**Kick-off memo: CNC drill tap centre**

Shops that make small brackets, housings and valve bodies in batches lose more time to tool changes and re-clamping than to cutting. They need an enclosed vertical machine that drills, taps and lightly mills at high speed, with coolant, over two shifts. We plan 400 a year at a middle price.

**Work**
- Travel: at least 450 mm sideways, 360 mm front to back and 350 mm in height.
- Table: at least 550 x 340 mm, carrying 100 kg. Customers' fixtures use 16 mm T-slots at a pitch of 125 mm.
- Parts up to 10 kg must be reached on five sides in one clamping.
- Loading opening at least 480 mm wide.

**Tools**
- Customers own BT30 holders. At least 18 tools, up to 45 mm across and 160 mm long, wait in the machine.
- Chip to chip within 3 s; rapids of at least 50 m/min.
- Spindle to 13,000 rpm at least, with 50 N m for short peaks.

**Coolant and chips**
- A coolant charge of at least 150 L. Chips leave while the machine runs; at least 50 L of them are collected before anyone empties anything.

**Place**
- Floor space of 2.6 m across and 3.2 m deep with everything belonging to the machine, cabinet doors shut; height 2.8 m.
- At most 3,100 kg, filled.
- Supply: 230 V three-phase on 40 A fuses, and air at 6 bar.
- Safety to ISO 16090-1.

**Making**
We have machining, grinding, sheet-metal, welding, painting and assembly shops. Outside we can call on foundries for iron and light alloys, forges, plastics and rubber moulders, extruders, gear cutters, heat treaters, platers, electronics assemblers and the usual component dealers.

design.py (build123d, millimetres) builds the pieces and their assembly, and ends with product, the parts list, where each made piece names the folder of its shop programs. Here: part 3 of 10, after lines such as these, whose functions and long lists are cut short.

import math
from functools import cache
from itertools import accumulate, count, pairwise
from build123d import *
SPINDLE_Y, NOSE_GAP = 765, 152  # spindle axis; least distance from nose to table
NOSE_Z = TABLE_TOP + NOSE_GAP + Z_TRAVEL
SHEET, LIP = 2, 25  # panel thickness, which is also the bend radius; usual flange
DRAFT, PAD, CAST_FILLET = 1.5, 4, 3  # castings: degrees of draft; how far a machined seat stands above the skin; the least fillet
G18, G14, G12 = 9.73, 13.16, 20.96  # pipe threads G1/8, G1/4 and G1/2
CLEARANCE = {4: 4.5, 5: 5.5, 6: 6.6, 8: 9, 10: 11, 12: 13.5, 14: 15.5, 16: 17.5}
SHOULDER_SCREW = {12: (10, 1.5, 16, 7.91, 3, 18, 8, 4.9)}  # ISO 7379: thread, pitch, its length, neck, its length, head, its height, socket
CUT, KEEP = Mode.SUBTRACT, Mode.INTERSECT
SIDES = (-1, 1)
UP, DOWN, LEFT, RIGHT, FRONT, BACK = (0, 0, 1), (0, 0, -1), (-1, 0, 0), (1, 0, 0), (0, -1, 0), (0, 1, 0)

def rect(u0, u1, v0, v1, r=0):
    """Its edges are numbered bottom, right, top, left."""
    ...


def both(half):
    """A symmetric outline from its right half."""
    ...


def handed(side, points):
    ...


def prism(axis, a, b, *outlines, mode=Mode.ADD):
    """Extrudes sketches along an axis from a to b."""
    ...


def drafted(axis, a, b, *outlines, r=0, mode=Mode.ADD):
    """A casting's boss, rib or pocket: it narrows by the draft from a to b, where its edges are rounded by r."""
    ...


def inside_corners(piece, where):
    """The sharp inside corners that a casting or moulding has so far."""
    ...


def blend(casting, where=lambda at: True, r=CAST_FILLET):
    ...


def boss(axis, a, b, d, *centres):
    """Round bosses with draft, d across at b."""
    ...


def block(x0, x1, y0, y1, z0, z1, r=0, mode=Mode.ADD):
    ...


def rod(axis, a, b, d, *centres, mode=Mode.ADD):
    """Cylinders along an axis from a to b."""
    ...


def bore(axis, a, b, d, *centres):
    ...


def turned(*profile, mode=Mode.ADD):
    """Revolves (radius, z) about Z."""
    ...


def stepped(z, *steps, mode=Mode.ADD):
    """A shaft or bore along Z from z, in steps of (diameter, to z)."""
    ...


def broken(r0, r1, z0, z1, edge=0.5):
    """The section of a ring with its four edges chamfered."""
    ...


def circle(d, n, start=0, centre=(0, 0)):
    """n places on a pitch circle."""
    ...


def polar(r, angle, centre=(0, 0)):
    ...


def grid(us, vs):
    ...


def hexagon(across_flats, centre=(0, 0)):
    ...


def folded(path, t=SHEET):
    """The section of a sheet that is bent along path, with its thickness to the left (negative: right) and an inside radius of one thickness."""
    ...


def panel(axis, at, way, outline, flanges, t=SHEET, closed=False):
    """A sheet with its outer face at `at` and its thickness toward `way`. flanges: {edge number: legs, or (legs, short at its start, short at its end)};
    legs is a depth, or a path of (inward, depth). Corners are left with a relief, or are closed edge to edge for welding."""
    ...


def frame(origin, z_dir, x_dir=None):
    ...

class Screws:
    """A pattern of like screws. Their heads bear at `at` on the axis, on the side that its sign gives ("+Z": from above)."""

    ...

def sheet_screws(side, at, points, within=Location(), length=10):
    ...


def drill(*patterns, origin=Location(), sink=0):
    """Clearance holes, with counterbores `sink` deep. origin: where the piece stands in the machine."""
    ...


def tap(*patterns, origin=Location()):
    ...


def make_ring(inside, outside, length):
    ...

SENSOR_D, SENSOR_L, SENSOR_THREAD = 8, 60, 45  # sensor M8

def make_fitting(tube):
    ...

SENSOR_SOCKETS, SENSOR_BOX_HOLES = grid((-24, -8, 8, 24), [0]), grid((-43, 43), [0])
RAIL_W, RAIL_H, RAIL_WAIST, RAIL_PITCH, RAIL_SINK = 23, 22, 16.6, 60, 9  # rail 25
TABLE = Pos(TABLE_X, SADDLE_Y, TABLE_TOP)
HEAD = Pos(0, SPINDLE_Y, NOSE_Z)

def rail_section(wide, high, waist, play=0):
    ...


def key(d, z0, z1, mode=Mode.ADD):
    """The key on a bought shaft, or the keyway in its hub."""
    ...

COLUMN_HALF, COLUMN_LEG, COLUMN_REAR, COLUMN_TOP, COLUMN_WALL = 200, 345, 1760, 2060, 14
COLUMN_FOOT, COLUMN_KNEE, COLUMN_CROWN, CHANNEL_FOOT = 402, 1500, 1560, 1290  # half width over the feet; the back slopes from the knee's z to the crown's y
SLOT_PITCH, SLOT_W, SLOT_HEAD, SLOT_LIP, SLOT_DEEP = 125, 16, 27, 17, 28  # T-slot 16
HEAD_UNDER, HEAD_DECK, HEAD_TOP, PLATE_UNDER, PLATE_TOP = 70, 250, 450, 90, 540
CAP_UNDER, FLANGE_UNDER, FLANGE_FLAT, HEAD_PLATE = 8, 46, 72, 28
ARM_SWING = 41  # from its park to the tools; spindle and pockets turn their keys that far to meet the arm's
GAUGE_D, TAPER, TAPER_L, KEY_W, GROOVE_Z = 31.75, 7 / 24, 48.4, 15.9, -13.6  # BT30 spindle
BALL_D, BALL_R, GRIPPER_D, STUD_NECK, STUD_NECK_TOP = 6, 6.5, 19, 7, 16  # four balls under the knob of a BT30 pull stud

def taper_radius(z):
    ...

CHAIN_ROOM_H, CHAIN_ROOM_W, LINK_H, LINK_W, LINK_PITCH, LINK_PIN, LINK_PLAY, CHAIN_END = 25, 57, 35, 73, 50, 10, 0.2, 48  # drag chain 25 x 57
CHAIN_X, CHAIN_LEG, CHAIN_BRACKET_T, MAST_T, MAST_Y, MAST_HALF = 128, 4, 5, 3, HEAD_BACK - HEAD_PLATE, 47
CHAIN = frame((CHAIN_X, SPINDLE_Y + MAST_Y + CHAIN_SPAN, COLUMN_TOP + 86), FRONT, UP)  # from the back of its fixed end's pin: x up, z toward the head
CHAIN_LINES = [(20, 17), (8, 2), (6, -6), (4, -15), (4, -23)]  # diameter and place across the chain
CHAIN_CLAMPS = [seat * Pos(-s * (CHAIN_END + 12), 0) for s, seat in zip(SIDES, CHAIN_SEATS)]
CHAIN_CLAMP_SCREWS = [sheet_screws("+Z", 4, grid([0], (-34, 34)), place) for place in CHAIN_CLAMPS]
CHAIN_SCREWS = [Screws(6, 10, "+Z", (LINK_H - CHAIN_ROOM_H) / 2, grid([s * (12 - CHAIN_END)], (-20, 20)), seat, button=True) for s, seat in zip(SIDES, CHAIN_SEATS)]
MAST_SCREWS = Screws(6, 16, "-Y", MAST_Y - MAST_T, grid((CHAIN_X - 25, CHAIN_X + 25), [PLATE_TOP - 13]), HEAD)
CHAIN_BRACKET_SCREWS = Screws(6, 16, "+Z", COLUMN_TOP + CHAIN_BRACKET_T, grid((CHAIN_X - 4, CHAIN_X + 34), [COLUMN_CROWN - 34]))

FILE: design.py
@cache
def make_chain_clamp():
    with BuildPart() as clamp:
        prism("X", -10, 10, both([(39, 0), (39, 4), (29, 4), (29, 32, 3)]))
        for d, y in CHAIN_LINES:
            bore("X", -10, 10, d, (y, LINK_H / 2))
        drill(CHAIN_CLAMP_SCREWS[1], origin=CHAIN_CLAMPS[1])
    return clamp.part


def make_chain_mast():
    foot, top = PLATE_TOP - 27, CHAIN.position.Z - NOSE_Z
    with BuildPart() as mast:
        panel("Y", MAST_Y - MAST_T, 1, rect(CHAIN_X - MAST_HALF, CHAIN_X + MAST_HALF, foot, top), {1: (LIP, 30, 0), 3: (LIP, 0, 30)}, MAST_T)
        prism("Y", MAST_Y - MAST_T, MAST_Y, rect(CHAIN_X - 30, CHAIN_X + 30, PLATE_TOP + 20, PLATE_TOP + 140, 12), mode=CUT)
        drill(MAST_SCREWS, origin=HEAD)
        tap(CHAIN_SCREWS[0], CHAIN_CLAMP_SCREWS[0], origin=HEAD)
    return mast.part


def make_chain_bracket():
    (_, back, top), t = CHAIN.position, CHAIN_BRACKET_T
    with BuildPart() as bracket:
        prism("X", CHAIN_X - 50, CHAIN_X + 50, folded([(COLUMN_CROWN - 50, COLUMN_TOP), (back + t, COLUMN_TOP), (back + t, top - 20)], t))
        block(CHAIN_X - 29, CHAIN_X + 29, back - 34, back + t, COLUMN_TOP, COLUMN_TOP + 2 * t + 2, mode=CUT)
        drill(CHAIN_BRACKET_SCREWS)
        tap(CHAIN_SCREWS[1], CHAIN_CLAMP_SCREWS[1])
    return bracket.part


# ---- Tool changer. The disc shows through the cover's notch
ARM_R, ARM_DROP, ARM_SHAFT = 250, 80, 30
ARM_X, ARM_Y = polar(ARM_R, 90 + ARM_SWING, (0, SPINDLE_Y))
POCKET_X, POCKET_Y = polar(2 * ARM_R, 90 + ARM_SWING, (0, SPINDLE_Y))
POCKETS, POCKET_R, POCKET_STROKE, POCKET_PIN = 20, 344, 200, 76
POCKET_CROWN, POCKET_FOOT = 85, (36, 180)  # the foot is longer than the fork's pin is far from the disc, so that the pocket doesn't cock
DETENT_D, DETENT_L, DETENT_R, DETENT_Z, DETENT_OUT = 10, 23, 5.7, 63.5, 1.85  # two ball plungers face each other under the stud's knob, 0.15 into their stroke of 2
CAROUSEL_Z = NOSE_Z + POCKET_STROKE + POCKET_R
CAROUSEL = frame((POCKET_X, POCKET_Y, CAROUSEL_Z), RIGHT, BACK)  # x to the rear, y up, z to the right, from the tools' plane
DISC_R, DISC_FACE, DISC_T = 508, -44, 8
KEY_HOLE, KEY_HOLE_RS = 24, (196, 328, 400, 463)  # a key reaches the screws of bracket and cam box through the disc
# Two T-shaped runners, moulded on each pocket's foot, slide in a slot of the disc. They go in through two gates nearer the hub, from which the track ring then keeps them.
POCKET_RUNNERS, POCKET_ENTRY = [(72, 92), (140, POCKET_FOOT[1])], 44  # from and to, along the pocket; how far inward the gates lie
DISC_SLOT, RUNNER_W, RUNNER_T, RUNNER_PLAY = 6, 20, 4, 0.25
POT_BEVEL, WEB_FILLET, RUNNER_RELIEF = 1.2, 1, 1  # the moulding's inside corners: round the pot, at web and foot, in the runners
TRACK_R, TRACK_FACE, BRACKET_FACE, BRACKET_BACK, BRACKET_FOOT = POCKET_R - POCKET_PIN, 32, 44, 64, -505
BRACKET_FEET = [rect(225, 435, -335, -265, 12), rect(295, 435, 5, 75, 12)]
BRACKET_WEB = [(-275, -470, 20), (-70, BRACKET_FOOT - PAD, 20), (60, BRACKET_FOOT - PAD, 20), (190, -345, 30), (445, -345, 20), (445, 85, 20), (160, 305, 40), (-160, 305, 40), (-310, 110, 40)]
COUNT_SENSOR_AT, COUNT_SENSOR_GRIP = polar(POCKET_R - DETENT_Z, 126), 34.5  # it sees each pocket's plunger pass
# The fork rides on a ball guide, which takes the moment of the cylinder beside it; a floating joint keeps side loads off the rod.
FORK_RAIL, FORK_RAIL_X, FORK_RAIL_L, FORK_RAIL_SINK = (15, 15, 11), 45, 265, 5.3  # rail 15: width, height, waist
FORK_BLOCK, FORK_BLOCK_HOLES = (24, 47, 32, 61.4, 39.4, 8.9, 4.3), grid((-15, 15), (-19, 19))  # flange block 15: height, width, body, length, steel, flange, gap
FORK_GUIDE = CAROUSEL * frame((FORK_RAIL_X, -TRACK_R, BRACKET_BACK), UP, FRONT)
FORK_RAIL_PLACE, FORK_T = FORK_GUIDE * Pos(POCKET_STROKE / 2, 0), 9
ROD_OUT, ROD_JOINT_L, ROD_JOINT_SOCKET, ROD_JOINT_STUD = 50, 30, 9, 19  # the rod's end, from the cylinder's shoulder; floating joint M10 x 1.25
CYLINDER_AT, CYLINDER_SEAT = (110, 90), 20 - TRACK_R + ROD_JOINT_L + ROD_OUT - ROD_JOINT_SOCKET  # in the carousel's x and z; its shoulder's y
POCKET_PLACES = [Pos(POCKET_X, POCKET_Y, CAROUSEL_Z) * Rot(360 * k / POCKETS, 0, 0) * Pos(0, 0, -POCKET_R) for k in range(POCKETS)]
LOADED = range(0, POCKETS, 2)  # the pockets that hold a tool
POCKET_CYLINDER = CAROUSEL * frame((CYLINDER_AT[0], CYLINDER_SEAT, CYLINDER_AT[1]), FRONT, DOWN)
CYLINDER_BORE, CYLINDER_TUBE, CYLINDER_CAP, CYLINDER_L, CYLINDER_NOSE, CYLINDER_ROD = 25, 26.5, 17, 264, 22, 10  # mini cylinder 25, ISO 6432
CYLINDER_PORTS, REED_ZS = [frame((0, 14, z), BACK, LEFT) for z in (-CYLINDER_CAP / 2, CYLINDER_CAP / 2 - CYLINDER_L)], (-33, -231)
POCKET_VALVE, CHANGER_SENSOR_BOX = CAROUSEL * Pos(222, -195, BRACKET_BACK), CAROUSEL * Pos(-20, -195, BRACKET_BACK)
ARM = Pos(ARM_X, ARM_Y, NOSE_Z + GROOVE_Z)
# A sprung slider in each claw snaps behind the tool. A plunger locks it as soon as the arm leaves the nose cap and the striker.
CLAWS = [ARM * Rot(0, 0, a) * Pos(0, -ARM_R) for a in (0, 180)]
ARM_UNDER, ARM_TOP, CLAW_R, RIDGE_R, RIDGE_HALF, RIDGE_FLANK = -6, 4, 31, 19.6, 2, 30
CLAW_FINGER, GROOVE_ROOT = 18, 19  # the outer finger reaches so far past the tool's centre; the root radius of a BT30 holder's groove
CLAW_KEY_UNDER, CLAW_KEY_SEAT = -9, -4
SLIDER_X, SLIDER_W, SLIDER_TOP, SLIDER_NOSE_R, SLIDER_TAIL, SLIDER_STROKE, SLIDER_SPRING_L = 15, 12, 1.5, 4, 66, 6.5, 24
SLIDER_NOSE = math.sqrt((GROOVE_ROOT + SLIDER_NOSE_R + 0.02) ** 2 - SLIDER_X ** 2)  # locked, the nose lies on the groove's root and keeps the tool on the ridge
LOCK_AT, LOCK_STROKE, LOCK_UNDER, LOCK_SHOULDER, LOCK_SPRING_L, SLIDER_COVER_T = (SLIDER_X, 38), 3, -10, -3.4, 12, 4
SLIDER_SPRING = frame((SLIDER_X, SLIDER_TAIL + 10 - SLIDER_SPRING_L, (ARM_UNDER + SLIDER_TOP) / 2), BACK)
LOCK_SPRING = Pos(*LOCK_AT, LOCK_UNDER - LOCK_SPRING_L)
CAM_BOX = Pos(ARM_X, ARM_Y, 1400)
BOX_LEFT, BOX_FACE, BOX_WALL, BOX_SEAT, BOX_RIGHT = round(POCKET_X + BRACKET_BACK - ARM_X), -92, -36, -26, 32
BOX_FRONT, BOX_REAR, BOX_H, BOX_FLOOR, BOX_CEILING, BOX_NECK = -309, 78, 316, 16, 286, -70
GASKET_T = 0.3  # hard gasket paper, which doesn't settle under the screws
BOX_DOWEL, BOX_DOWELS = (8, 40), grid([70], (50, 266))  # reamed through bracket, lid and box when the arm is aligned
OIL_DRAIN, OIL_GLASS, OIL_FILLER = (-250, 26), (-258, 225), (-228, 272)  # the oil stands at the glass, above rack, rods and mesh; the top bush's journal dips into it at each stroke
ARM_SEAL, ARM_WIPER, CAM_MOTOR_SEAL, CAM_MOTOR_SEAL_ROOM = (30, 40, 7), (30, 40, 5), (50, 2), (55.4, 1.5)
ARM_BUSH, ARM_TOP_BUSH, LEVER_BUSH, COLLAR_PIN = (ARM_SHAFT, 38, 70), (20, 26, 30), (12, 16, 10), (5, 45)
ARM_SEAL_SEAT = BOX_NECK + ARM_WIPER[2] + ARM_SEAL[2]
NECK_CORE = ARM_BUSH[1] - 8  # the box's neck is cast hollow
# While the tapers enter and leave, a blade of the index plate runs in a gate under the box. That locates the arm, whatever play its drive has; at the top the blade swings out over the gate's low jaw.
ARM_FLANGE_R, ARM_FLANGE_TOP, INDEX_R, INDEX_W, INDEX_T, GATE_PLAY = 28, ARM_TOP + 14, 60, 10, 6, 0.04
GATE, GATE_UNDER, GATE_TOP = ARM * Rot(0, 0, ARM_SWING), ARM_TOP + 2, CAM_BOX.position.Z + BOX_NECK - ARM.position.Z
GATE_JAW, GATE_LEAD, GATE_SEAT = ARM_FLANGE_TOP - 0.5, 1, rect(-18, 18, INDEX_R + 3, INDEX_R + 23, 5)
# One cam does the change: the groove in its left face rocks the lift lever, the one in its right face moves a rack that turns the arm. It runs back for the next change.
CAM_Y, CAM_Z, CAM_R, CAM_LEFT, CAM_T, CAM_TURN = -165, 172, 130, -79, 28, 330
SWINGS = [(5, 40, ARM_SWING), (105, 225, 180), (290, 325, -ARM_SWING)]  # from and to which angle of the cam; the arm's turn
DROPS = [(45, 110, ARM_DROP), (220, 285, -ARM_DROP)]
LEVER_ROLLER, RACK_ROLLER, GROOVE_PLAY = (16, 11, 12, 6, 9), (30, 15, 21, 12, 12), 0.04  # diameter, height, collar, stud, its length
LIFT_GROOVE_DEEP, SWING_GROOVE_DEEP = LEVER_ROLLER[1] - 1.5, RACK_ROLLER[1] - 1.5
MODULE, PINION_TEETH, BACKLASH, RACK_ROLLER_R, RACK_HALF, RACK_W = 1.5, 18, 0.06, 108, 62, 30
PINION_R = MODULE * PINION_TEETH / 2
RACK_RODS, RACK_ROD_L, RACK_BUSH = grid([-27], (CAM_Z - 20, CAM_Z + 20)), 150, (12, 14, 15)
RACK_HEEL, RACK_BLOCK, RACK_ROD_SEAT = -10, 62, RACK_BUSH[0] + 0.03  # the rods are bonded in with retaining compound while the rack holds them parallel
LEVER_L, LEVER_MID, LEVER_Z, LEVER_FACE, LEVER_TIP = 275, 110, 78, CAM_LEFT - 2, -28.5
RACK_FACE, COLLAR_T = CAM_LEFT + CAM_T + 2, 12
COLLAR_ZS = [LEVER_Z + (ARM_DROP + s * (LEVER_ROLLER[0] + GROOVE_PLAY + COLLAR_T)) / 2 for s in SIDES]
LEVER_RISE = math.degrees(math.asin(ARM_DROP / 2 / LEVER_L))
LEVER = CAM_BOX * Pos(0, -LEVER_L, LEVER_Z) * Rot(LEVER_RISE, 0, 0)
CAM = CAM_BOX * frame((CAM_LEFT, CAM_Y, CAM_Z), RIGHT, BACK)
CAM_MOTOR = CAM_BOX * frame((BOX_SEAT, CAM_Y, CAM_Z), LEFT, FRONT)
BOX_DOWEL_PLACES = [CAM_BOX * frame((BOX_LEFT + BRACKET_FACE - BRACKET_BACK, y, z), RIGHT) for y, z in BOX_DOWELS]

CHANGER_SCREWS = Screws(12, 90, "-Z", BRACKET_FACE + 13, [(260, -300), (414, -310), (330, 40), (400, 40)], CAROUSEL)
TRACK_HOLES = [polar(TRACK_R + 17, a) for a in (35, 90, 145, 195, 305)]
TRACK_SCREWS = Screws(6, 30, "+Z", BRACKET_BACK, TRACK_HOLES, CAROUSEL)
FORK_JAW_SCREWS = Screws(4, 12, "-Z", TRACK_FACE + 4, grid((-10, 10), [13.5 - TRACK_R]), CAROUSEL)
FORK_RAIL_SCREWS = Screws(4, 20, "+Z", FORK_RAIL[1] - FORK_RAIL_SINK, grid(range(-2 * RAIL_PITCH, 3 * RAIL_PITCH, RAIL_PITCH), [0]), FORK_RAIL_PLACE)
FORK_BLOCK_SCREWS = Screws(5, 16, "+Z", FORK_BLOCK[0] + FORK_T, FORK_BLOCK_HOLES, FORK_GUIDE)
REDUCER_SCREWS = Screws(6, 25, "+Z", BRACKET_BACK + 10, circle(130, 4), CAROUSEL)
DISC_SCREWS = Screws(8, 40, "-Z", DISC_FACE - DISC_T + 3, circle(63, 6), CAROUSEL)
CAM_BOX_SCREWS = Screws(8, 40, "-X", BOX_LEFT - 11, [(-60, 8), (70, 12), (70, 160), (70, 304)], CAM_BOX)
BOX_LID_SCREWS = sheet_screws("-X", BOX_LEFT, [*grid([BOX_FRONT + 5.5], (20, 96)), *[polar(CAM_R + 8.5, a, (CAM_Y, CAM_Z)) for a in (90, 135, 180)], (-50, 304), *grid((-220, -135), [8])], CAM_BOX, 16)
CAM_MOTOR_HOLES = grid((-42, 42), (-42, 42))
CAM_MOTOR_SCREWS = Screws(6, 16, "-Z", -8, CAM_MOTOR_HOLES, CAM_MOTOR)
CAM_PLATE_SCREWS = Screws(6, 25, "-Z", 0, circle(56, 4, 45), CAM)
CAM_SCREW = Screws(6, 16, "-Z", -3, [(0, 0)], CAM)
ARM_SCREWS = Screws(6, 30, "-Z", ARM_UNDER, circle(42, 6), ARM)
GATE_SCREWS = Screws(6, 25, "-Z", GATE_UNDER + 7, grid((-9, 9), [INDEX_R + 13]), GATE)
SLIDER_COVER_SCREWS = Screws(4, 12, "-Z", ARM_UNDER - SLIDER_COVER_T, [(s * x, s * (y - ARM_R)) for s in SIDES for x, y in ((2, 40), (SLIDER_X, 82))], ARM)
CLAW_KEY_SCREWS = Screws(4, 12, "-Z", CLAW_KEY_UNDER, [(s * 27.4, s * ARM_R) for s in SIDES], ARM)
STRIKER_SCREWS = Screws(5, 30, "-Y", BRACKET_FOOT - 20, grid((-45, -29), [BRACKET_FACE + 8]), CAROUSEL)
CHANGER_BOX_SCREWS = Screws(5, 16, "+Z", 6, SENSOR_BOX_HOLES, CHANGER_SENSOR_BOX)
POCKET_VALVE_SCREWS = Screws(4, 40, "+Z", 32, grid([0], (-24, 24)), POCKET_VALVE)
CAM_SENSOR, CAM_SENSOR_GRIP = CAM_BOX * Pos(CAM_LEFT + CAM_T / 2, CAM_Y, BOX_H - 2), 11  # above the oil


BRACKET_PADS = [  # seats of cam box, fork rail, sensor box and valve
    [(ARM_Y - POCKET_Y + u, CAM_BOX.position.Z - CAROUSEL_Z + v, 5) for u, v in ((-76, -4), (84, -4), (84, 318), (54, 318), (54, 24), (-76, 24))],
    rect(FORK_RAIL_X - 11, FORK_RAIL_X + 11, BRACKET_FOOT + 4, 36 - TRACK_R, 6), rect(-76, 36, -214, -176, 6), rect(202, 242, -232, -158, 6)]
CYLINDER_NOTCH = rect(CYLINDER_AT[0] - 19, CYLINDER_AT[0] + 40, CYLINDER_SEAT, CYLINDER_SEAT + 20, 4)


def changer_bracket_casting():
    skin = BRACKET_BACK - PAD
    with BuildPart() as bracket:
        drafted("Z", BRACKET_FACE, skin, BRACKET_WEB, r=3)
        drafted("Z", skin, -COLUMN_HALF - PAD - POCKET_X, *BRACKET_FEET)
        drafted("Z", skin, 100, rect(-99, -85, -485, 295, 6), rect(79, 93, -240, 295, 6), rect(263, 277, -275, 200, 6), r=3)
        drafted("Z", skin, 94, rect(-295, 90, 88, 102, 6), rect(135, 355, 122, 136, 6), rect(-280, 90, -135, -121, 6), r=3)
        drafted("Z", skin, CYLINDER_AT[1] + 20, rect(CYLINDER_AT[0] - 26, CYLINDER_AT[0] + 22, CYLINDER_SEAT - 20, CYLINDER_SEAT + 3, 5), r=3)  # the cylinder's lug
        drafted("Z", skin, BRACKET_BACK, *BRACKET_PADS)
        boss("Z", skin, BRACKET_BACK, 148, (0, 0))
        boss("Z", skin, BRACKET_BACK, 22, COUNT_SENSOR_AT, *TRACK_HOLES)
        blend(bracket, r=2)
        windows = [rect(-74, 64, 113, 225, 40), rect(-230, -110, -110, 77, 40), rect(140, 235, -110, 77, 35), rect(310, 405, -230, -30, 35)]
        drafted("Z", skin, BRACKET_FACE, *windows, mode=CUT)  # also for the sling
        turned((0, BRACKET_FACE), (49, BRACKET_FACE), (50, BRACKET_BACK), (0, BRACKET_BACK), mode=CUT)
    return bracket.part


FORK_HALF, FORK_SLOT = 19.85, rect(-22, 22, -TRACK_R - POCKET_STROKE - 22, 22 - TRACK_R, 6)  # the fork passes freely; the cylinder's cushioned ends stop it


def make_changer_bracket():
    with BuildPart() as bracket:
        add(changer_bracket_casting())
        split(bisect_by=Plane((0, BRACKET_FOOT, 0), z_dir=BACK))  # the striker's seat
        bore("Z", BRACKET_FACE, BRACKET_BACK, 110)
        bore("Z", BRACKET_FACE, BRACKET_BACK, SENSOR_D, COUNT_SENSOR_AT)
        prism("Z", BRACKET_FACE, BRACKET_BACK, FORK_SLOT, mode=CUT)
        prism("Z", BRACKET_BACK + 6, 120, CYLINDER_NOTCH, mode=CUT)
        bore("Y", CYLINDER_SEAT - 20, CYLINDER_SEAT, CYLINDER_NOSE, CYLINDER_AT)  # M22 x 1.5
        drill(CHANGER_SCREWS, CAM_BOX_SCREWS, origin=CAROUSEL, sink=13)
        drill(TRACK_SCREWS, origin=CAROUSEL)
        with Locations(*[CAROUSEL.inverse() * place for place in BOX_DOWEL_PLACES]):
            bore("Z", -1, BOX_DOWEL[1], BOX_DOWEL[0])
        tap(REDUCER_SCREWS, FORK_RAIL_SCREWS, STRIKER_SCREWS, CHANGER_BOX_SCREWS, POCKET_VALVE_SCREWS, origin=CAROUSEL)
    return bracket.part


def make_plunger_striker():
    """Its ramp presses the arm's lock plunger down at the lowered pocket."""
    under = NOSE_Z + CAP_UNDER - CAROUSEL_Z
    with BuildPart() as striker:
        prism("Y", under, BRACKET_FOOT, [(-52, 6, 3), (-32, 6, 3), (-12, 32, 3), (-12, 60, 3), (-52, 60, 3)])
        block(-52, -12, under + 8, BRACKET_FOOT, 6, 28, mode=CUT)
        prism("Z", 6, 60, [(-16, under), (-12, under), (-12, under + 4)], mode=CUT)
        drill(STRIKER_SCREWS, origin=CAROUSEL, sink=12)
    return striker.part


def track_groove():
    turned(*rect(TRACK_R - 6.2, TRACK_R + 6.02, TRACK_FACE, TRACK_FACE + 8), mode=CUT)


def make_track_ring():
    with BuildPart() as ring:
        turned(*rect(TRACK_R - 20, TRACK_R + 27, TRACK_FACE, BRACKET_FACE))
        track_groove()
        block(-20.5, 20.5, -DISC_R, 0, TRACK_FACE, BRACKET_FACE, mode=CUT)
        bore("Z", TRACK_FACE, BRACKET_FACE, SENSOR_D + 0.5, COUNT_SENSOR_AT)
        tap(TRACK_SCREWS, origin=CAROUSEL)
    return ring.part


def make_fork_rail():
    with BuildPart() as rail:
        prism("X", -FORK_RAIL_L / 2, FORK_RAIL_L / 2, rail_section(*FORK_RAIL))
        drill(FORK_RAIL_SCREWS, origin=FORK_RAIL_PLACE, sink=FORK_RAIL_SINK)
    return rail.part


def make_fork_guide_block():
    high, wide, body, length, steel, flange, gap = FORK_BLOCK
    with BuildPart() as carriage:
        prism("X", -steel / 2, steel / 2, both([(body / 2, gap), (body / 2, high - flange), (wide / 2, high - flange), (wide / 2, high)]))
        block(-length / 2, length / 2, 1 - body / 2, body / 2 - 1, gap, high - 1)  # end caps and wipers
        rod("X", length / 2, length / 2 + 5, 5, (0, high - 5))  # grease nipple
        prism("X", -length, length, rail_section(*FORK_RAIL, 0.05), mode=CUT)
        bore("Z", high - flange, high, 5, *FORK_BLOCK_HOLES)
    return carriage.part


def make_rod_joint():
    with BuildPart() as joint:
        prism("Z", 0, 12, hexagon(17))
        stepped(12, (24, ROD_JOINT_L), (CYLINDER_ROD, ROD_JOINT_L + ROD_JOINT_STUD))
        bore("Z", 0, ROD_JOINT_SOCKET + 1, CYLINDER_ROD)
    return joint.part


def make_pocket_fork():
    (x, z), seat, top = CYLINDER_AT, BRACKET_BACK + FORK_BLOCK[0], BRACKET_BACK + FORK_BLOCK[0] + FORK_T
    with BuildPart() as fork:
        block(-FORK_HALF, FORK_HALF, -TRACK_R - 20, 20 - TRACK_R, TRACK_FACE, BRACKET_BACK, r=6)
        prism("Y", -TRACK_R - 20, 20 - TRACK_R, [(-FORK_HALF, BRACKET_BACK), (FORK_HALF, BRACKET_BACK), (FORK_HALF, BRACKET_BACK + 3), (12, BRACKET_BACK + 11, 9), (12, seat, 9), (x - 14, seat, 9), (x - 14, z - 12),
                                                 (x + 14, z - 12, 6), (x + 14, z + 14, 6), (x - 14, z + 14, 6), (x - 28, top, 9), (-FORK_HALF, top, 10)])
        bore("Z", TRACK_FACE, TRACK_FACE + 8, 2 * TRACK_R)
        track_groove()
        bore("Y", 15 - TRACK_R - ROD_JOINT_STUD, 20 - TRACK_R, CYLINDER_ROD, CYLINDER_AT)  # M10 x 1.25
        drill(FORK_BLOCK_SCREWS, origin=CAROUSEL)
        tap(FORK_JAW_SCREWS, origin=CAROUSEL)
    return fork.part

def make_fork_jaw():
    """It holds the lowered pocket down while the arm pushes a tool in."""
    with BuildPart() as jaw:
        block(-FORK_HALF, FORK_HALF, 7 - TRACK_R, 20 - TRACK_R, TRACK_FACE, TRACK_FACE + 8, r=4)
        drill(FORK_JAW_SCREWS, origin=CAROUSEL, sink=4)
    return jaw.part


def make_cylinder_body():
    with BuildPart() as body:
        stepped(-CYLINDER_L, (30, CYLINDER_CAP - CYLINDER_L), (CYLINDER_TUBE, -CYLINDER_CAP), (30, 0), (CYLINDER_NOSE, 22))
        block(-15, 15, 14, 15, -CYLINDER_L, 0, mode=CUT)  # the ports' flats
        prism("X", -8, 8, both([(12, -CYLINDER_L), (12, -CYLINDER_L - 24, 12)]))  # rear eye
        bore("X", -8, 8, 8, (0, -CYLINDER_L - 12))
        stepped(CYLINDER_CAP - CYLINDER_L, (CYLINDER_BORE, -CYLINDER_CAP), (CYLINDER_ROD + 0.2, 22), mode=CUT)
        bore("Z", CYLINDER_CAP / 2 - CYLINDER_L, -CYLINDER_CAP / 2, 3, (0, 8))
        with Locations(*CYLINDER_PORTS):
            bore("Z", -8, 0, G18)
    return body.part


def make_cylinder_rod():
    with BuildPart() as piston:
        stepped(CYLINDER_CAP - CYLINDER_L + 0.1, (CYLINDER_BORE - 0.2, -CYLINDER_CAP - POCKET_STROKE), (CYLINDER_ROD, ROD_OUT))
        prism("Z", 22.5, 28, *[rect(s * 4.5, s * 6, -5, 5) for s in SIDES], mode=CUT)  # spanner flats
    return piston.part


@cache
def make_flow_control():
    """A push-in fitting whose needle meters the air that leaves the cylinder."""
    with BuildPart() as control:
        add(make_fitting(6))
        rod("Y", -16, -5, 8, (0, 10))
        rod("Y", -22, -16, 10, (0, 10))
    return control.part


@cache
def make_reed_switch():
    with BuildPart() as switch:
        rod("Z", -6, 6, CYLINDER_TUBE + 2.4)
        block(-22, -12, -4, 4, -12, 12, r=1.5)
        bore("Z", -12, 12, CYLINDER_TUBE)
        block(4, 15, -15, 15, -6, 6, mode=CUT)
    return switch.part


def make_pocket_valve():
    with BuildPart() as valve:
        block(-14, 14, -32, 32, 0, 32, r=2)
        block(-11, 11, 32, 72, 3, 32, r=3)  # solenoid
        rod("X", -28, -14, 12, *grid((-10, 10), [24]))  # to the cylinder
        rod("X", 14, 26, 11, *grid((-16, 16), [12]))  # silencers
        rod("Y", -46, -32, 12, (0, 24))  # supply
        drill(POCKET_VALVE_SCREWS, origin=POCKET_VALVE)
    return valve.part


def make_carousel_drive():
    with BuildPart() as drive:
        stepped(-2, (110, BRACKET_BACK), (145, BRACKET_BACK + 10))
        block(-40, 40, -40, 40, BRACKET_BACK + 10, 186, r=8)
        bore("Z", -2, 40, 60.2)
        drill(REDUCER_SCREWS, origin=CAROUSEL)
    return drive.part


def make_carousel_drive_flange():
    with BuildPart() as flange:
        stepped(-19, (80, -3), (60, 38))
        tap(DISC_SCREWS, origin=CAROUSEL)
    return flange.part


def make_carousel_hub():
    with BuildPart() as hub:
        turned((15, DISC_FACE - 6), (20, DISC_FACE - 6), (20, DISC_FACE), (75, DISC_FACE), (75, DISC_FACE + 10), (46, -24), (46, -15), (40, -15), (40, -19), (15, -19))
        drill(DISC_SCREWS, origin=CAROUSEL)
    return hub.part


def make_carousel_disc():
    near, far = POCKET_R - POCKET_FOOT[1] - 10, POCKET_R - POCKET_RUNNERS[0][0] + POCKET_STROKE
    with BuildPart() as disc:
        with BuildSketch(Plane.XY.offset(DISC_FACE - DISC_T)):
            Circle(DISC_R)
            Circle(20, mode=CUT)
            with PolarLocations((near + far) / 2, POCKETS, -90):
                SlotCenterToCenter(far - near, DISC_SLOT, mode=CUT)
            for start, end in POCKET_RUNNERS:
                with PolarLocations(POCKET_R - POCKET_ENTRY - (start + end) / 2, POCKETS, -90):
                    RectangleRounded(end - start + 3, RUNNER_W + 2, 3, mode=CUT)
            for r in KEY_HOLE_RS:
                with PolarLocations(r, 2, 180 / POCKETS - 90):
                    Circle(KEY_HOLE / 2, mode=CUT)
        extrude(amount=DISC_T)
        drill(DISC_SCREWS, origin=CAROUSEL, sink=3)
    return disc.part


POT = [(GAUGE_D / 2, 0), (taper_radius(TAPER_L), TAPER_L), (8.6, 55), (5.9, 57), (5.6, 81)]  # BT30 pot
POCKET_PIN_CORE = Solid.make_cone(3.4, 3.7, TRACK_FACE - 1.5, Plane((8.5, 0, POCKET_PIN), z_dir=RIGHT))
DETENT_WELL = Solid.make_cone(5.25, 5.6, -25 - DISC_FACE, Plane((-25, 0, DETENT_Z), z_dir=LEFT))  # the inner plunger goes in through the foot


def pocket_moulding():
    (toe, heel), half, rib, rib_z, web = POCKET_FOOT, 15, 3, POCKET_CROWN - 8, 1.5
    face, lean = DISC_FACE + 4, half * math.tan(math.radians(DRAFT))
    back, front, neck, wing = DISC_FACE - DISC_T - RUNNER_PLAY, DISC_FACE + 0.2, (DISC_SLOT - RUNNER_PLAY) / 2, RUNNER_W / 2
    root, r = neck - RUNNER_RELIEF, RUNNER_RELIEF
    groove = [(back - 0.2, half + 1), (back, root, r), (back + 1.6, root, r), (back + 2.8, neck + 0.2), (front - 2.8, neck + 0.2), (front - 1.6, root, r), (front, root, r), (front + 0.3, half + 1)]

    def tapering(z0, z1):
        """A section with draft both ways from the parting."""
        return [(0, z0), (half, z0 + lean), (half, z1 - lean), (0, z1), (-half, z1 - lean), (-half, z0 + lean)]

    with BuildPart() as pocket:
        prism("Z", toe, heel, [(DISC_FACE, -half), (face - lean, -half), (face, 0), (face - lean, half), (DISC_FACE, half)])
        prism("X", DISC_FACE, 0, tapering(toe, toe + rib), tapering(rib_z, rib_z + rib))
        prism("Z", 0, heel, [(x, y) for y, x in both([(half, DISC_FACE), (half, face + 3), (6, 0)])], mode=KEEP)
        for start, end in POCKET_RUNNERS:
            prism("X", back, front, rect(-neck, neck, start, end, 0.8 * r))
            prism("Z", start, end, *[rect(x - 1.1 * r, x + 1.1 * r, -neck, neck) for x in (back, front)])
            prism("Z", start, end, [(back, -wing), (back + 0.2 - RUNNER_T, -wing), (back - RUNNER_T, 0), (back + 0.2 - RUNNER_T, wing), (back, wing)])
            prism("Z", start, end, *[[(x, s * y, *radius) for x, y, *radius in groove] for s in SIDES], mode=CUT)  # the corners are rounded into the neck, clear of the slot's edges
        prism("X", back - RUNNER_T - 1, 0, tapering(toe, heel), mode=KEEP)
        turned((0, 0), (26, 0), (26, 3), (19, 4, 2), (12.4, TAPER_L), (12, 56, 4), (9.4, 59, 4), (9.2, POCKET_CROWN - 1.5), (7.7, POCKET_CROWN), (0, POCKET_CROWN))
        rod("X", 0, TRACK_FACE + 7, 12, (0, POCKET_PIN))
        rod("X", DISC_FACE, 25, 16.5, (0, DETENT_Z))
        chamfer(inside_corners(pocket, lambda at: at.X > face + 3), POT_BEVEL)
        prism("Y", -web, web, [(face - 1.5, toe - 3), (-23, 7), (-23, 2), (23, 2), (23, DETENT_Z), (0, rib_z + 2), (-14, rib_z + 2), (-14, POCKET_CROWN), (face + 3, heel - 5), (face - 1.5, heel - 5)])
        chamfer(inside_corners(pocket, lambda at: abs(abs(at.Y) - web) < 0.01 and at.X > face - 1 and (at.X > 0 or at.Z < toe + 1)), POT_BEVEL)  # the gussets on the pot
        fillet(inside_corners(pocket, lambda at: face - 1 < at.X < 0 and at.Z > toe + 1 and abs(at.Y) > 1).filter_by(GeomType.LINE), WEB_FILLET)
        with Locations(Rot(0, 0, ARM_SWING)):  # the key that keeps the tool's slots in line with the arm's
            drafted("Z", 0, -7, rect(17.5, 22, -7.9, 7.9, 1))
        turned((0, 0), *POT, (0, POT[-1][1]), mode=CUT)
        add([POCKET_PIN_CORE, DETENT_WELL], mode=CUT)
    return pocket.part


@cache
def make_pocket():
    with BuildPart() as pocket:
        add(pocket_moulding())
        bore("X", -25, 25, DETENT_D, (0, DETENT_Z))
    return pocket.part


@cache
def make_ball_plunger():
    with BuildPart() as plunger:
        turned((0, 0), (DETENT_D / 2 - 1, 0), (DETENT_D / 2, 1), (DETENT_D / 2, DETENT_L), (0, DETENT_L))
        with Locations((0, 0, BALL_D / 2 - DETENT_OUT)):
            Sphere(BALL_D / 2)
        prism("Z", DETENT_L - 4, DETENT_L, hexagon(5), mode=CUT)
    return plunger.part


@cache
def make_shoulder_screw(d, length):
    """ISO 7379, standing on the end of its shoulder."""
    thread, pitch, thread_l, neck, neck_l, head, high, socket = SHOULDER_SCREW[d]
    with BuildPart() as screw:
        turned((0, -thread_l), (thread / 2 - 0.6 * pitch, -thread_l), (thread / 2, 0.6 * pitch - thread_l), (thread / 2, -neck_l), (neck / 2, -neck_l), (neck / 2, 0), (0.47 * d, 0), (d / 2, 0.03 * d),
               (d / 2, length - 2), (0.47 * d, length - 2), (0.47 * d, length), (head / 2, length), (head / 2, length + high - 0.04 * head), (0.46 * head, length + high), (0, length + high))
        prism("Z", length + high - socket, length + high, hexagon(d / 2), mode=CUT)
    return screw.part


def cam_box_outline():
    return [(BOX_FRONT, 0, 10), (BOX_REAR, 0, 6), (BOX_REAR, BOX_H, 6), (BOX_FRONT, BOX_H, BOX_H - CAM_Z)]


CAM_ROOM = [(CAM_Y - CAM_R - 3, BOX_FLOOR, 15), (0, BOX_FLOOR, 15), (0, BOX_CEILING, 15), (-62, BOX_CEILING, 15), (-100, CAM_Z + CAM_R + 3, 20), (CAM_Y - CAM_R - 3, CAM_Z + CAM_R + 3, CAM_R + 3)]
RACK_STOPS = -RACK_HALF - 0.2, RACK_HALF + 0.1
SHAFT_ROOM = rect(*RACK_STOPS, BOX_FLOOR, BOX_CEILING, 15)


def cam_box_casting():
    with BuildPart() as box:
        prism("X", BOX_FACE + GASKET_T, BOX_SEAT, cam_box_outline())
        prism("X", BOX_SEAT, BOX_RIGHT, [(-BOX_REAR, 0), *cam_box_outline()[1:3], (-BOX_REAR, BOX_H)])
        fillet(box.faces().sort_by(Axis.X)[-1].edges(), 4)
        boss("Z", 0, BOX_NECK, 52, (0, 0))
        with Locations(Rot(0, 0, ARM_SWING)):
            prism("Z", BOX_NECK, BOX_FLOOR / 2, GATE_SEAT)
        prism("X", BOX_FACE, BOX_WALL, CAM_ROOM, mode=CUT)
        prism("X", BOX_FACE, BOX_RIGHT - 8, SHAFT_ROOM, mode=CUT)
        boss("X", BOX_WALL, BOX_WALL - 8, 16, *[(CAM_Y + u, CAM_Z + v) for u, v in CAM_MOTOR_HOLES])  # they keep the motor's screws out of the oil
        blend(box, lambda at: at.Z > BOX_FLOOR - 1 or at.Y < 30, r=2)
        bore("Z", BOX_NECK, BOX_FLOOR, NECK_CORE)
    return box.part


def make_cam_box():
    with BuildPart() as box:
        add(cam_box_casting())
        stepped(BOX_NECK, (ARM_SEAL[1], ARM_SEAL_SEAT), (ARM_BUSH[1], BOX_FLOOR), (ARM_TOP_BUSH[1], BOX_H), mode=CUT)
        bore("Y", BOX_REAR - RACK_ROD_L - 1, BOX_REAR, RACK_ROD_SEAT, *RACK_RODS)
        for d, *at in ((50, (CAM_Y, CAM_Z)), (16, (-LEVER_L, LEVER_Z)), (12, OIL_DRAIN, OIL_GLASS, OIL_FILLER)):
            bore("X", BOX_WALL, BOX_SEAT, d, *at)
        bore("X", BOX_SEAT - CAM_MOTOR_SEAL_ROOM[1], BOX_SEAT, CAM_MOTOR_SEAL_ROOM[0], (CAM_Y, CAM_Z))
        with Locations(CAM_BOX.inverse() * CAM_SENSOR):
            stepped(-12, (SENSOR_D, 0), (18, 3), mode=CUT)
        bore("X", BOX_FACE, BOX_FACE + 16, BOX_DOWEL[0], *BOX_DOWELS)
        tap(CAM_BOX_SCREWS, BOX_LID_SCREWS, CAM_MOTOR_SCREWS, GATE_SCREWS, origin=CAM_BOX)
    return box.part


def make_cam_box_gasket():
    with BuildPart() as gasket:
        prism("X", BOX_FACE, BOX_FACE + GASKET_T, cam_box_outline())
        prism("X", BOX_FACE, BOX_WALL, CAM_ROOM, SHAFT_ROOM, mode=CUT)
        bore("X", BOX_LEFT, BOX_WALL, BOX_DOWEL[0], *BOX_DOWELS)
        drill(BOX_LID_SCREWS, CAM_BOX_SCREWS, origin=CAM_BOX)
    return gasket.part


@cache
def make_oil_plug():
    with BuildPart() as plug:
        stepped(-9, (12, 0), (19, 2))
        prism("Z", 2, 7, hexagon(16))
    return plug.part


def make_oil_breather():
    with BuildPart() as breather:
        add(make_oil_plug())
        rod("Z", 7, 14, 15)
        bore("Z", -9, 10, 4)
        bore("X", -8, 8, 2, (0, 9))
    return breather.part


def make_rod_seal(inside, outside, width):
    """A U-cup, whose lips open toward the oil."""
    r, rim = inside / 2, outside / 2
    with BuildPart() as seal:
        turned((r + 0.3, 0), (rim, 0), (rim, width), (rim - 1.2, width), (rim - 1.8, 3), (r + 1.8, 3), (r + 1.2, width), (r + 0.4, width), (r - 0.3, width - 1))
    return seal.part


def make_rod_wiper(inside, outside, width):
    """Its case is pressed in under the seal; its lip stands out and scrapes the shaft."""
    r, rim = inside / 2, outside / 2
    with BuildPart() as wiper:
        turned((r - 0.3, -2), (r + 0.8, -2), (r + 2.5, 0), (rim, 0), (rim, width), (r + 1, width), (r + 1, 1))
    return wiper.part


POST_SEATS = (16.04, -10, 0), (11.96, BOX_WALL - LEVER_FACE - 0.1, BOX_WALL - BOX_FACE + 5)  # shank and journal: diameter, from, to


def make_lever_post():
    """Pressed into the cam box; the lid steadies its journal."""
    (shank, foot, _), (journal, shoulder, end) = POST_SEATS
    with BuildPart() as post:
        turned((0, foot), (7.5, foot), (shank / 2, foot + 1), (shank / 2, 0), (12, 0), (12, shoulder), (journal / 2, shoulder), (journal / 2, end - 1), (5, end), (0, end))
    return post.part


def make_cam_box_lid():
    with BuildPart() as lid:
        prism("X", BOX_LEFT, BOX_FACE, cam_box_outline())
        bore("X", BOX_LEFT + 2, BOX_FACE, 12, (-LEVER_L, LEVER_Z))
        bore("X", BOX_LEFT, BOX_WALL, BOX_DOWEL[0], *BOX_DOWELS)
        drill(BOX_LID_SCREWS, CAM_BOX_SCREWS, origin=CAM_BOX)
    return lid.part


def make_cam_motor():
    with BuildPart() as motor:
        block(-50, 50, -50, 50, -8, 0, r=8)
        block(-35, 35, -45, 62, -60, 0, r=12)
        prism("Y", 62, 225, rect(-30, 30, -60, 0, 8))
        rod("Z", 0, 4, 50)
        bore("Z", -52, 4, 25.2)
        drill(CAM_MOTOR_SCREWS, origin=CAM_MOTOR)
    return motor.part


def make_cam_motor_shaft():
    end = BOX_SEAT - CAM_LEFT - 1
    with BuildPart() as shaft:
        stepped(-50, (25, end + 1 - CAM_T), (20, end))
        key(20, end - 21, end - 1)
        tap(CAM_SCREW, origin=CAM_MOTOR)
    return shaft.part


def cam_law(moves, angle):
    """How far the harmonic moves have come at an angle of the cam."""
    return sum(by * (1 - math.cos(math.pi * min(max((angle - start) / (end - start), 0), 1))) / 2 for start, end, by in moves)


def rack_roller(angle):
    return Vector(RACK_ROLLER_R - PINION_R * math.radians(cam_law(SWINGS, angle)), 0)


def lever_roller(angle):
    rise = math.degrees(math.asin((ARM_DROP / 2 - cam_law(DROPS, angle)) / LEVER_L))
    return Vector(*polar(LEVER_MID, rise, (-LEVER_L - CAM_Y, LEVER_Z - CAM_Z)))


@cache
def cam_track(roller, reach, z, deep, side):
    """The pocket whose wall is the outer flank of a roller's groove (1), or the plate in it that is the inner flank (-1)."""
    def track(angle):
        return roller(angle).rotate(Axis.Z, -angle) + Vector(0, 0, z)

    angles = [2.5 * k for k in range(-4, round(CAM_TURN / 2.5) + 5)]
    ahead = [(track(a + 0.01) - track(a - 0.01)).normalized() * reach for a in angles]
    flank = [track(a) + way.rotate(Axis.Z, 90 * side) for a, way in zip(angles, ahead)]
    outline = Face(Wire([Edge.make_spline(flank), Edge.make_line(flank[-1], flank[0])]))
    return Solid.extrude(outline.fillet_2d(6, outline.vertices()), (0, 0, deep))


def lift_track(side):
    return cam_track(lever_roller, LEVER_ROLLER[0] / 2 + GROOVE_PLAY * (side < 0), 0, LIFT_GROOVE_DEEP, side)


def swing_track(side):
    return cam_track(rack_roller, RACK_ROLLER[0] / 2 + GROOVE_PLAY * (side > 0), CAM_T - SWING_GROOVE_DEEP, SWING_GROOVE_DEEP, side)


def cam_bore():
    bore("Z", 0, CAM_T, 20)
    key(20, 0, CAM_T, CUT)


def make_changer_cam():
    with BuildPart() as cam:
        rod("Z", 0, CAM_T, 2 * CAM_R)
        add([lift_track(1), swing_track(1)], mode=CUT)
        bore("Z", 0, CAM_T, 20, (0, CAM_R + 6))  # the home sensor sees this notch
        cam_bore()
        drill(CAM_PLATE_SCREWS, origin=CAM)
    return cam.part


def make_lift_cam():
    with BuildPart() as cam:
        add(lift_track(-1))
        cam_bore()
        drill(CAM_PLATE_SCREWS, origin=CAM)
    return cam.part


def make_swing_cam():
    with BuildPart() as cam:
        add(swing_track(-1))
        cam_bore()
        tap(CAM_PLATE_SCREWS, origin=CAM)
    return cam.part


def make_cam_washer():
    return make_ring(CLEARANCE[6], 30, 3)


@cache
def make_cam_roller(d, high, collar, stud, stud_l):
    with BuildPart() as roller:
        stepped(-stud_l, (stud, 0), (collar, 1), (d, high))
        prism("Z", high - stud / 2, high, hexagon(stud / 2), mode=CUT)
    return roller.part


def make_lift_lever():
    with BuildPart() as lever:
        prism("X", BOX_FACE + 0.1, LEVER_FACE, [(y, z, r) for z, y, r in both([(14, -14, 12), (22, LEVER_MID, 100), (14, LEVER_L + 14, 12)])])
        bore("X", BOX_FACE, LEVER_FACE, 16)
        bore("X", BOX_FACE, LEVER_FACE, 6, (LEVER_MID, 0))
        bore("X", BOX_FACE, LEVER_FACE, 16, (LEVER_L, 0))
    return lever.part


def make_lever_stud():
    """Pressed into the lever's end, it carries the roller between the lift collars."""
    length = LEVER_TIP - LEVER_FACE
    with BuildPart() as stud:
        turned((0, -10.5), (7.5, -10.5), (8.02, -9.5), (8.02, 0), (10.5, 0), (10.5, length - 1), (9.5, length), (0, length))
        bore("Z", length - 14, length, 6)
    return stud.part


def make_arm_rack():
    tip, root, flank = MODULE - PINION_R, -1.25 * MODULE - PINION_R, math.tan(math.radians(20))
    pitch = math.pi * MODULE
    tooth = [(x, s * ((pitch / 2 - BACKLASH) / 2 - (x + PINION_R) * flank)) for x, s in ((root, -1), (tip, -1), (tip, 1), (root, 1))]
    with BuildPart() as rack:
        block(RACK_FACE, root, -1.5 * pitch, 12.5 * pitch, CAM_Z - RACK_W / 2, CAM_Z + RACK_W / 2)
        block(RACK_FACE, root - 1, RACK_HEEL, RACK_HALF, CAM_Z - RACK_BLOCK / 2, CAM_Z + RACK_BLOCK / 2)
        prism("X", RACK_FACE, BOX_WALL - 1, [(y, CAM_Z + z, *r) for z, y, *r in both([(18, CAM_Y + RACK_ROLLER_R - 15, 12), (18, RACK_HEEL, 9), (29, RACK_HEEL), (29, 0)])])
        prism("Z", CAM_Z - RACK_W / 2, CAM_Z + RACK_W / 2, *[[(x, y + k * pitch) for x, y in tooth] for k in range(-1, 13)])
        bore("Y", RACK_HEEL, RACK_HALF, RACK_BUSH[1], *RACK_RODS)
        bore("X", RACK_FACE, BOX_WALL, RACK_ROLLER[3], (CAM_Y + RACK_ROLLER_R, CAM_Z))
    return rack.part


def tooth_space(z0, z1):
    """Cuts one involute gap of the pinion, on +x."""
    base, pressure = PINION_R * math.cos(math.radians(20)), math.radians(20)

    def flank(r, s):
        roll = math.acos(min(base / r, 1))
        return Vector(*polar(r, s * math.degrees(math.pi / 2 / PINION_TEETH + math.tan(roll) - roll - math.tan(pressure) + pressure)), z0)

    a, b = ([flank(base + k * 0.5, s) for k in range(7)] for s in SIDES)
    roots = [flank(PINION_R - 1.25 * MODULE, s) for s in SIDES]
    lines = [Edge.make_line(p, q) for p, q in ((a[-1], b[-1]), (b[0], roots[1]), roots, (roots[0], a[0]))]
    add(Solid.extrude(Face(Wire([Edge.make_spline(a), Edge.make_spline(b), *lines])), (0, 0, z1 - z0)), mode=CUT)


ARM_FOOT, PINION_FROM, PINION_TO, ARM_SHAFT_TOP = ARM.position.Z - CAM_BOX.position.Z, CAM_Z - RACK_W / 2 - 2, CAM_Z + ARM_DROP + RACK_W / 2 + 2, BOX_CEILING + ARM_DROP + 22


def make_arm_shaft():
    """Its pinion is long enough to stay in the rack while the arm drops."""
    r, flange, back = ARM_SHAFT / 2 - 0.02, ARM_FOOT + ARM_TOP, ARM_FOOT + ARM_FLANGE_TOP
    with BuildPart() as shaft:
        turned((0, ARM_FOOT), (9.5, ARM_FOOT), (9.98, ARM_FOOT + 0.5), (9.98, flange), (ARM_FLANGE_R, flange), (ARM_FLANGE_R, back - 1), (ARM_FLANGE_R - 1, back), (r - 0.4, back), (r - 0.4, back + 3), (r, back + 3),
               (r, PINION_TO), (9.98, PINION_TO), (9.98, ARM_SHAFT_TOP - 1), (9, ARM_SHAFT_TOP), (0, ARM_SHAFT_TOP))
        turned(*rect(11.5, r, PINION_FROM - 15, PINION_FROM), mode=CUT)  # the hob runs out here
        with PolarLocations(0, PINION_TEETH):
            tooth_space(PINION_FROM, PINION_TO)
        bore("X", -ARM_SHAFT, ARM_SHAFT, 5, *grid([0], COLLAR_ZS))
        drill(ARM_SCREWS, origin=CAM_BOX)
    return shaft.part


def make_index_plate():
    """It lies on the shaft's flange and is the nut of the arm's screws; a blade points to each claw."""
    half = (INDEX_W - GATE_PLAY) / 2
    with BuildPart() as plate:
        with BuildSketch(Plane.XY.offset(ARM_FLANGE_TOP)) as outline:
            Circle(ARM_FLANGE_R)
            RectangleRounded(2 * half, 2 * INDEX_R, 1)
            fillet(outline.vertices().filter_by(lambda v: abs(abs(v.X) - half) < 0.01 and abs(v.Y) < ARM_FLANGE_R), 9)
            Circle(ARM_SHAFT / 2, mode=CUT)
        extrude(amount=INDEX_T)
        tap(ARM_SCREWS, origin=ARM)
    return plate.part


def make_arm_gate():
    """It is set to the blade while a gauge in the claw stands in the spindle."""
    half, throat = INDEX_W / 2, INDEX_R + 5
    with BuildPart() as gate:
        block(-18, 18, INDEX_R - 14, INDEX_R + 23, GATE_UNDER, GATE_TOP, r=5)
        prism("Z", GATE_UNDER, GATE_TOP, rect(-half, half, 0, throat, 4), mode=CUT)
        chamfer(gate.edges().group_by(Axis.Z)[0].filter_by(lambda edge: abs(edge.center().X) <= half and edge.center().Y <= throat), GATE_LEAD)
        block(-half, 30, 0, throat, GATE_JAW, GATE_TOP, r=4, mode=CUT)
        prism("Y", 0, INDEX_R + 0.5, [(half - GATE_LEAD, GATE_JAW), (half, GATE_JAW - GATE_LEAD), (half + GATE_LEAD, GATE_JAW)], mode=CUT)
        with Locations((half, INDEX_R + 0.5)):
            turned((0, GATE_JAW), (0, GATE_JAW - GATE_LEAD), (GATE_LEAD, GATE_JAW), mode=CUT)
        drill(GATE_SCREWS, origin=GATE, sink=7)
    return gate.part


@cache
def make_lift_collar():
    with BuildPart() as collar:
        turned(*broken(ARM_SHAFT / 2, 23, -COLLAR_T / 2, COLLAR_T / 2))
        bore("X", -ARM_SHAFT, ARM_SHAFT, 5)
    return collar.part


def ridge_radius(z):
    """The claw's ridge takes the V groove of a BT30 holder."""
    return RIDGE_R + (abs(z) - RIDGE_HALF) / math.tan(math.radians(RIDGE_FLANK))


def make_changer_arm():
    """Parked along y; each claw opens the way that the arm swings."""
    half = [(CLAW_R, -40, 60), (24, 90 - ARM_R, 60), (24, 25.5 - ARM_R, 3), (0, 25.5 - ARM_R, 3), (0, -ARM_R - RIDGE_R), (CLAW_FINGER, -ARM_R - RIDGE_R, 5), (CLAW_FINGER, -ARM_R - CLAW_R, 5),
            (-CLAW_R, -ARM_R - CLAW_R, CLAW_R), (-CLAW_R, 13 - ARM_R, 12), (-24, 27 - ARM_R, 12), (-24, 90 - ARM_R, 60), (-CLAW_R, -40, 60)]  # the waist lets the head cover's screws pass
    ridge = [(0, ARM_UNDER), *[(ridge_radius(z), z) for z in (ARM_UNDER, -RIDGE_HALF, RIDGE_HALF, ARM_TOP)], (0, ARM_TOP)]
    with BuildPart() as arm:
        prism("Z", ARM_UNDER, ARM_TOP, [*half, *[(-x, -y, *r) for x, y, *r in half]])
        with Locations(*[ARM.inverse() * claw for claw in CLAWS]):
            turned(*ridge, mode=CUT)
            prism("X", 0, CLAW_FINGER, handed(-1, ridge), mode=CUT)
            block(-CLAW_R - 5, -RIDGE_R, -KEY_W / 2, KEY_W / 2, ARM_UNDER, CLAW_KEY_SEAT, mode=CUT)
            block(SLIDER_X - SLIDER_W / 2, SLIDER_X + SLIDER_W / 2, 20, SLIDER_TAIL + 10, ARM_UNDER, SLIDER_TOP, r=3, mode=CUT)
            bore("Z", ARM_UNDER, ARM_TOP, 5, LOCK_AT)
        bore("Z", ARM_UNDER, ARM_TOP, 20)
        drill(ARM_SCREWS, origin=ARM)
        tap(SLIDER_COVER_SCREWS, CLAW_KEY_SCREWS, origin=ARM)
    return arm.part


@cache
def make_claw_key():
    """It enters a drive slot of the BT30 holder, which then stays in line with the spindle's keys."""
    with BuildPart() as claw_key:
        block(-CLAW_R, -17.2, -7.9, 7.9, CLAW_KEY_UNDER, CLAW_KEY_SEAT, r=1.5)
        drill(CLAW_KEY_SCREWS, origin=CLAWS[0])
    return claw_key.part


@cache
def make_claw_slider():
    half, under, top = SLIDER_W / 2 - 0.05, ARM_UNDER + 0.05, SLIDER_TOP - 0.05
    with BuildPart() as slider:
        block(SLIDER_X - half, SLIDER_X + half, 24, SLIDER_TAIL, under, top, r=1)
        block(SLIDER_X - SLIDER_NOSE_R, SLIDER_X + SLIDER_NOSE_R, SLIDER_NOSE - SLIDER_NOSE_R, 30, -top, top, r=SLIDER_NOSE_R)
        block(SLIDER_X - 2.55, SLIDER_X + 2.55, LOCK_AT[1] - SLIDER_STROKE - 2.55, LOCK_AT[1] + 2.55, under, top, r=2.55, mode=CUT)
        bore("Z", under, LOCK_SHOULDER, 8.1, LOCK_AT)  # the plunger's collar locks it here
        with Locations(SLIDER_SPRING):
            bore("Z", 0, SLIDER_SPRING_L, 5.3)
    return slider.part


LOCK_SEATS = (7.94, LOCK_UNDER, LOCK_SHOULDER), (4.94, LOCK_SHOULDER, CAP_UNDER - GROOVE_Z + LOCK_STROKE)  # collar and stem: diameter, from, to


@cache
def make_lock_plunger():
    (collar, *_), (stem, _, tip) = LOCK_SEATS
    with BuildPart() as plunger:
        turned((0, LOCK_UNDER), (collar / 2, LOCK_UNDER), (collar / 2, LOCK_SHOULDER - 0.4), (collar / 2 - 0.4, LOCK_SHOULDER), (stem / 2, LOCK_SHOULDER), (stem / 2, tip, 2), (0, tip))
    return plunger.part


@cache
def make_slider_cover():
    floor = LOCK_SPRING.position.Z
    with BuildPart() as cover:
        block(-4, 24, 29, 88, ARM_UNDER - SLIDER_COVER_T, ARM_UNDER, r=5)
        rod("Z", floor - 2, ARM_UNDER, 14, LOCK_AT)
        with Locations(LOCK_AT):
            stepped(floor, (6.5, LOCK_UNDER - LOCK_STROKE - 0.5), (8, ARM_UNDER), mode=CUT)
        drill(SLIDER_COVER_SCREWS, origin=CLAWS[0])
    return cover.part


# ---- Tilting rotary unit, about the middle of the table's top
TILT_Z, PLATTER_X, ROTARY_FOOT = 150, -145, 22
ROTARY_SCREWS = Screws(14, 45, "+Z", ROTARY_FOOT, grid((-200, 285), (-SLOT_PITCH, SLOT_PITCH)), TABLE)
ROTARY_COVER, ROTARY_LID_Y, ROTARY_LID_T = [(-38, 42, 4), (250, 42, 4), (250, 248, 6), (-38, 248, 80)], -306, 6  # over its motors
ROTARY_LID_SCREWS = Screws(5, 16, "-Y", ROTARY_LID_Y - ROTARY_LID_T, [*grid((35, 103, 171, 240), (52, 238)), (-28, 52), *grid((-28, 240), (115, 178)), (-6, 220)], TABLE)


def make_rotary_body():
    with BuildPart() as body:
        block(-325, 305, -150, 150, 0, ROTARY_FOOT, r=8)
        prism("X", -7, 262, rect(-112, 130, 10, 262, 12))
        prism("Y", ROTARY_LID_Y, -112, ROTARY_COVER)
        block(60, 200, -70, 60, 262, 270, r=8)
        bore("Z", 264, 270, 10, *grid((72, 188), (-58, 48)), (130, -5))  # the worm's lid; the middle hole takes an eye bolt
        prism("X", -320, -254, both([(90, 10), (70, TILT_Z + 70, 60)]))  # tail support
        bore("X", -300, 60, 70.2, (0, TILT_Z))
        drill(ROTARY_SCREWS, origin=TABLE)
        tap(ROTARY_LID_SCREWS, origin=TABLE)
    return body.part
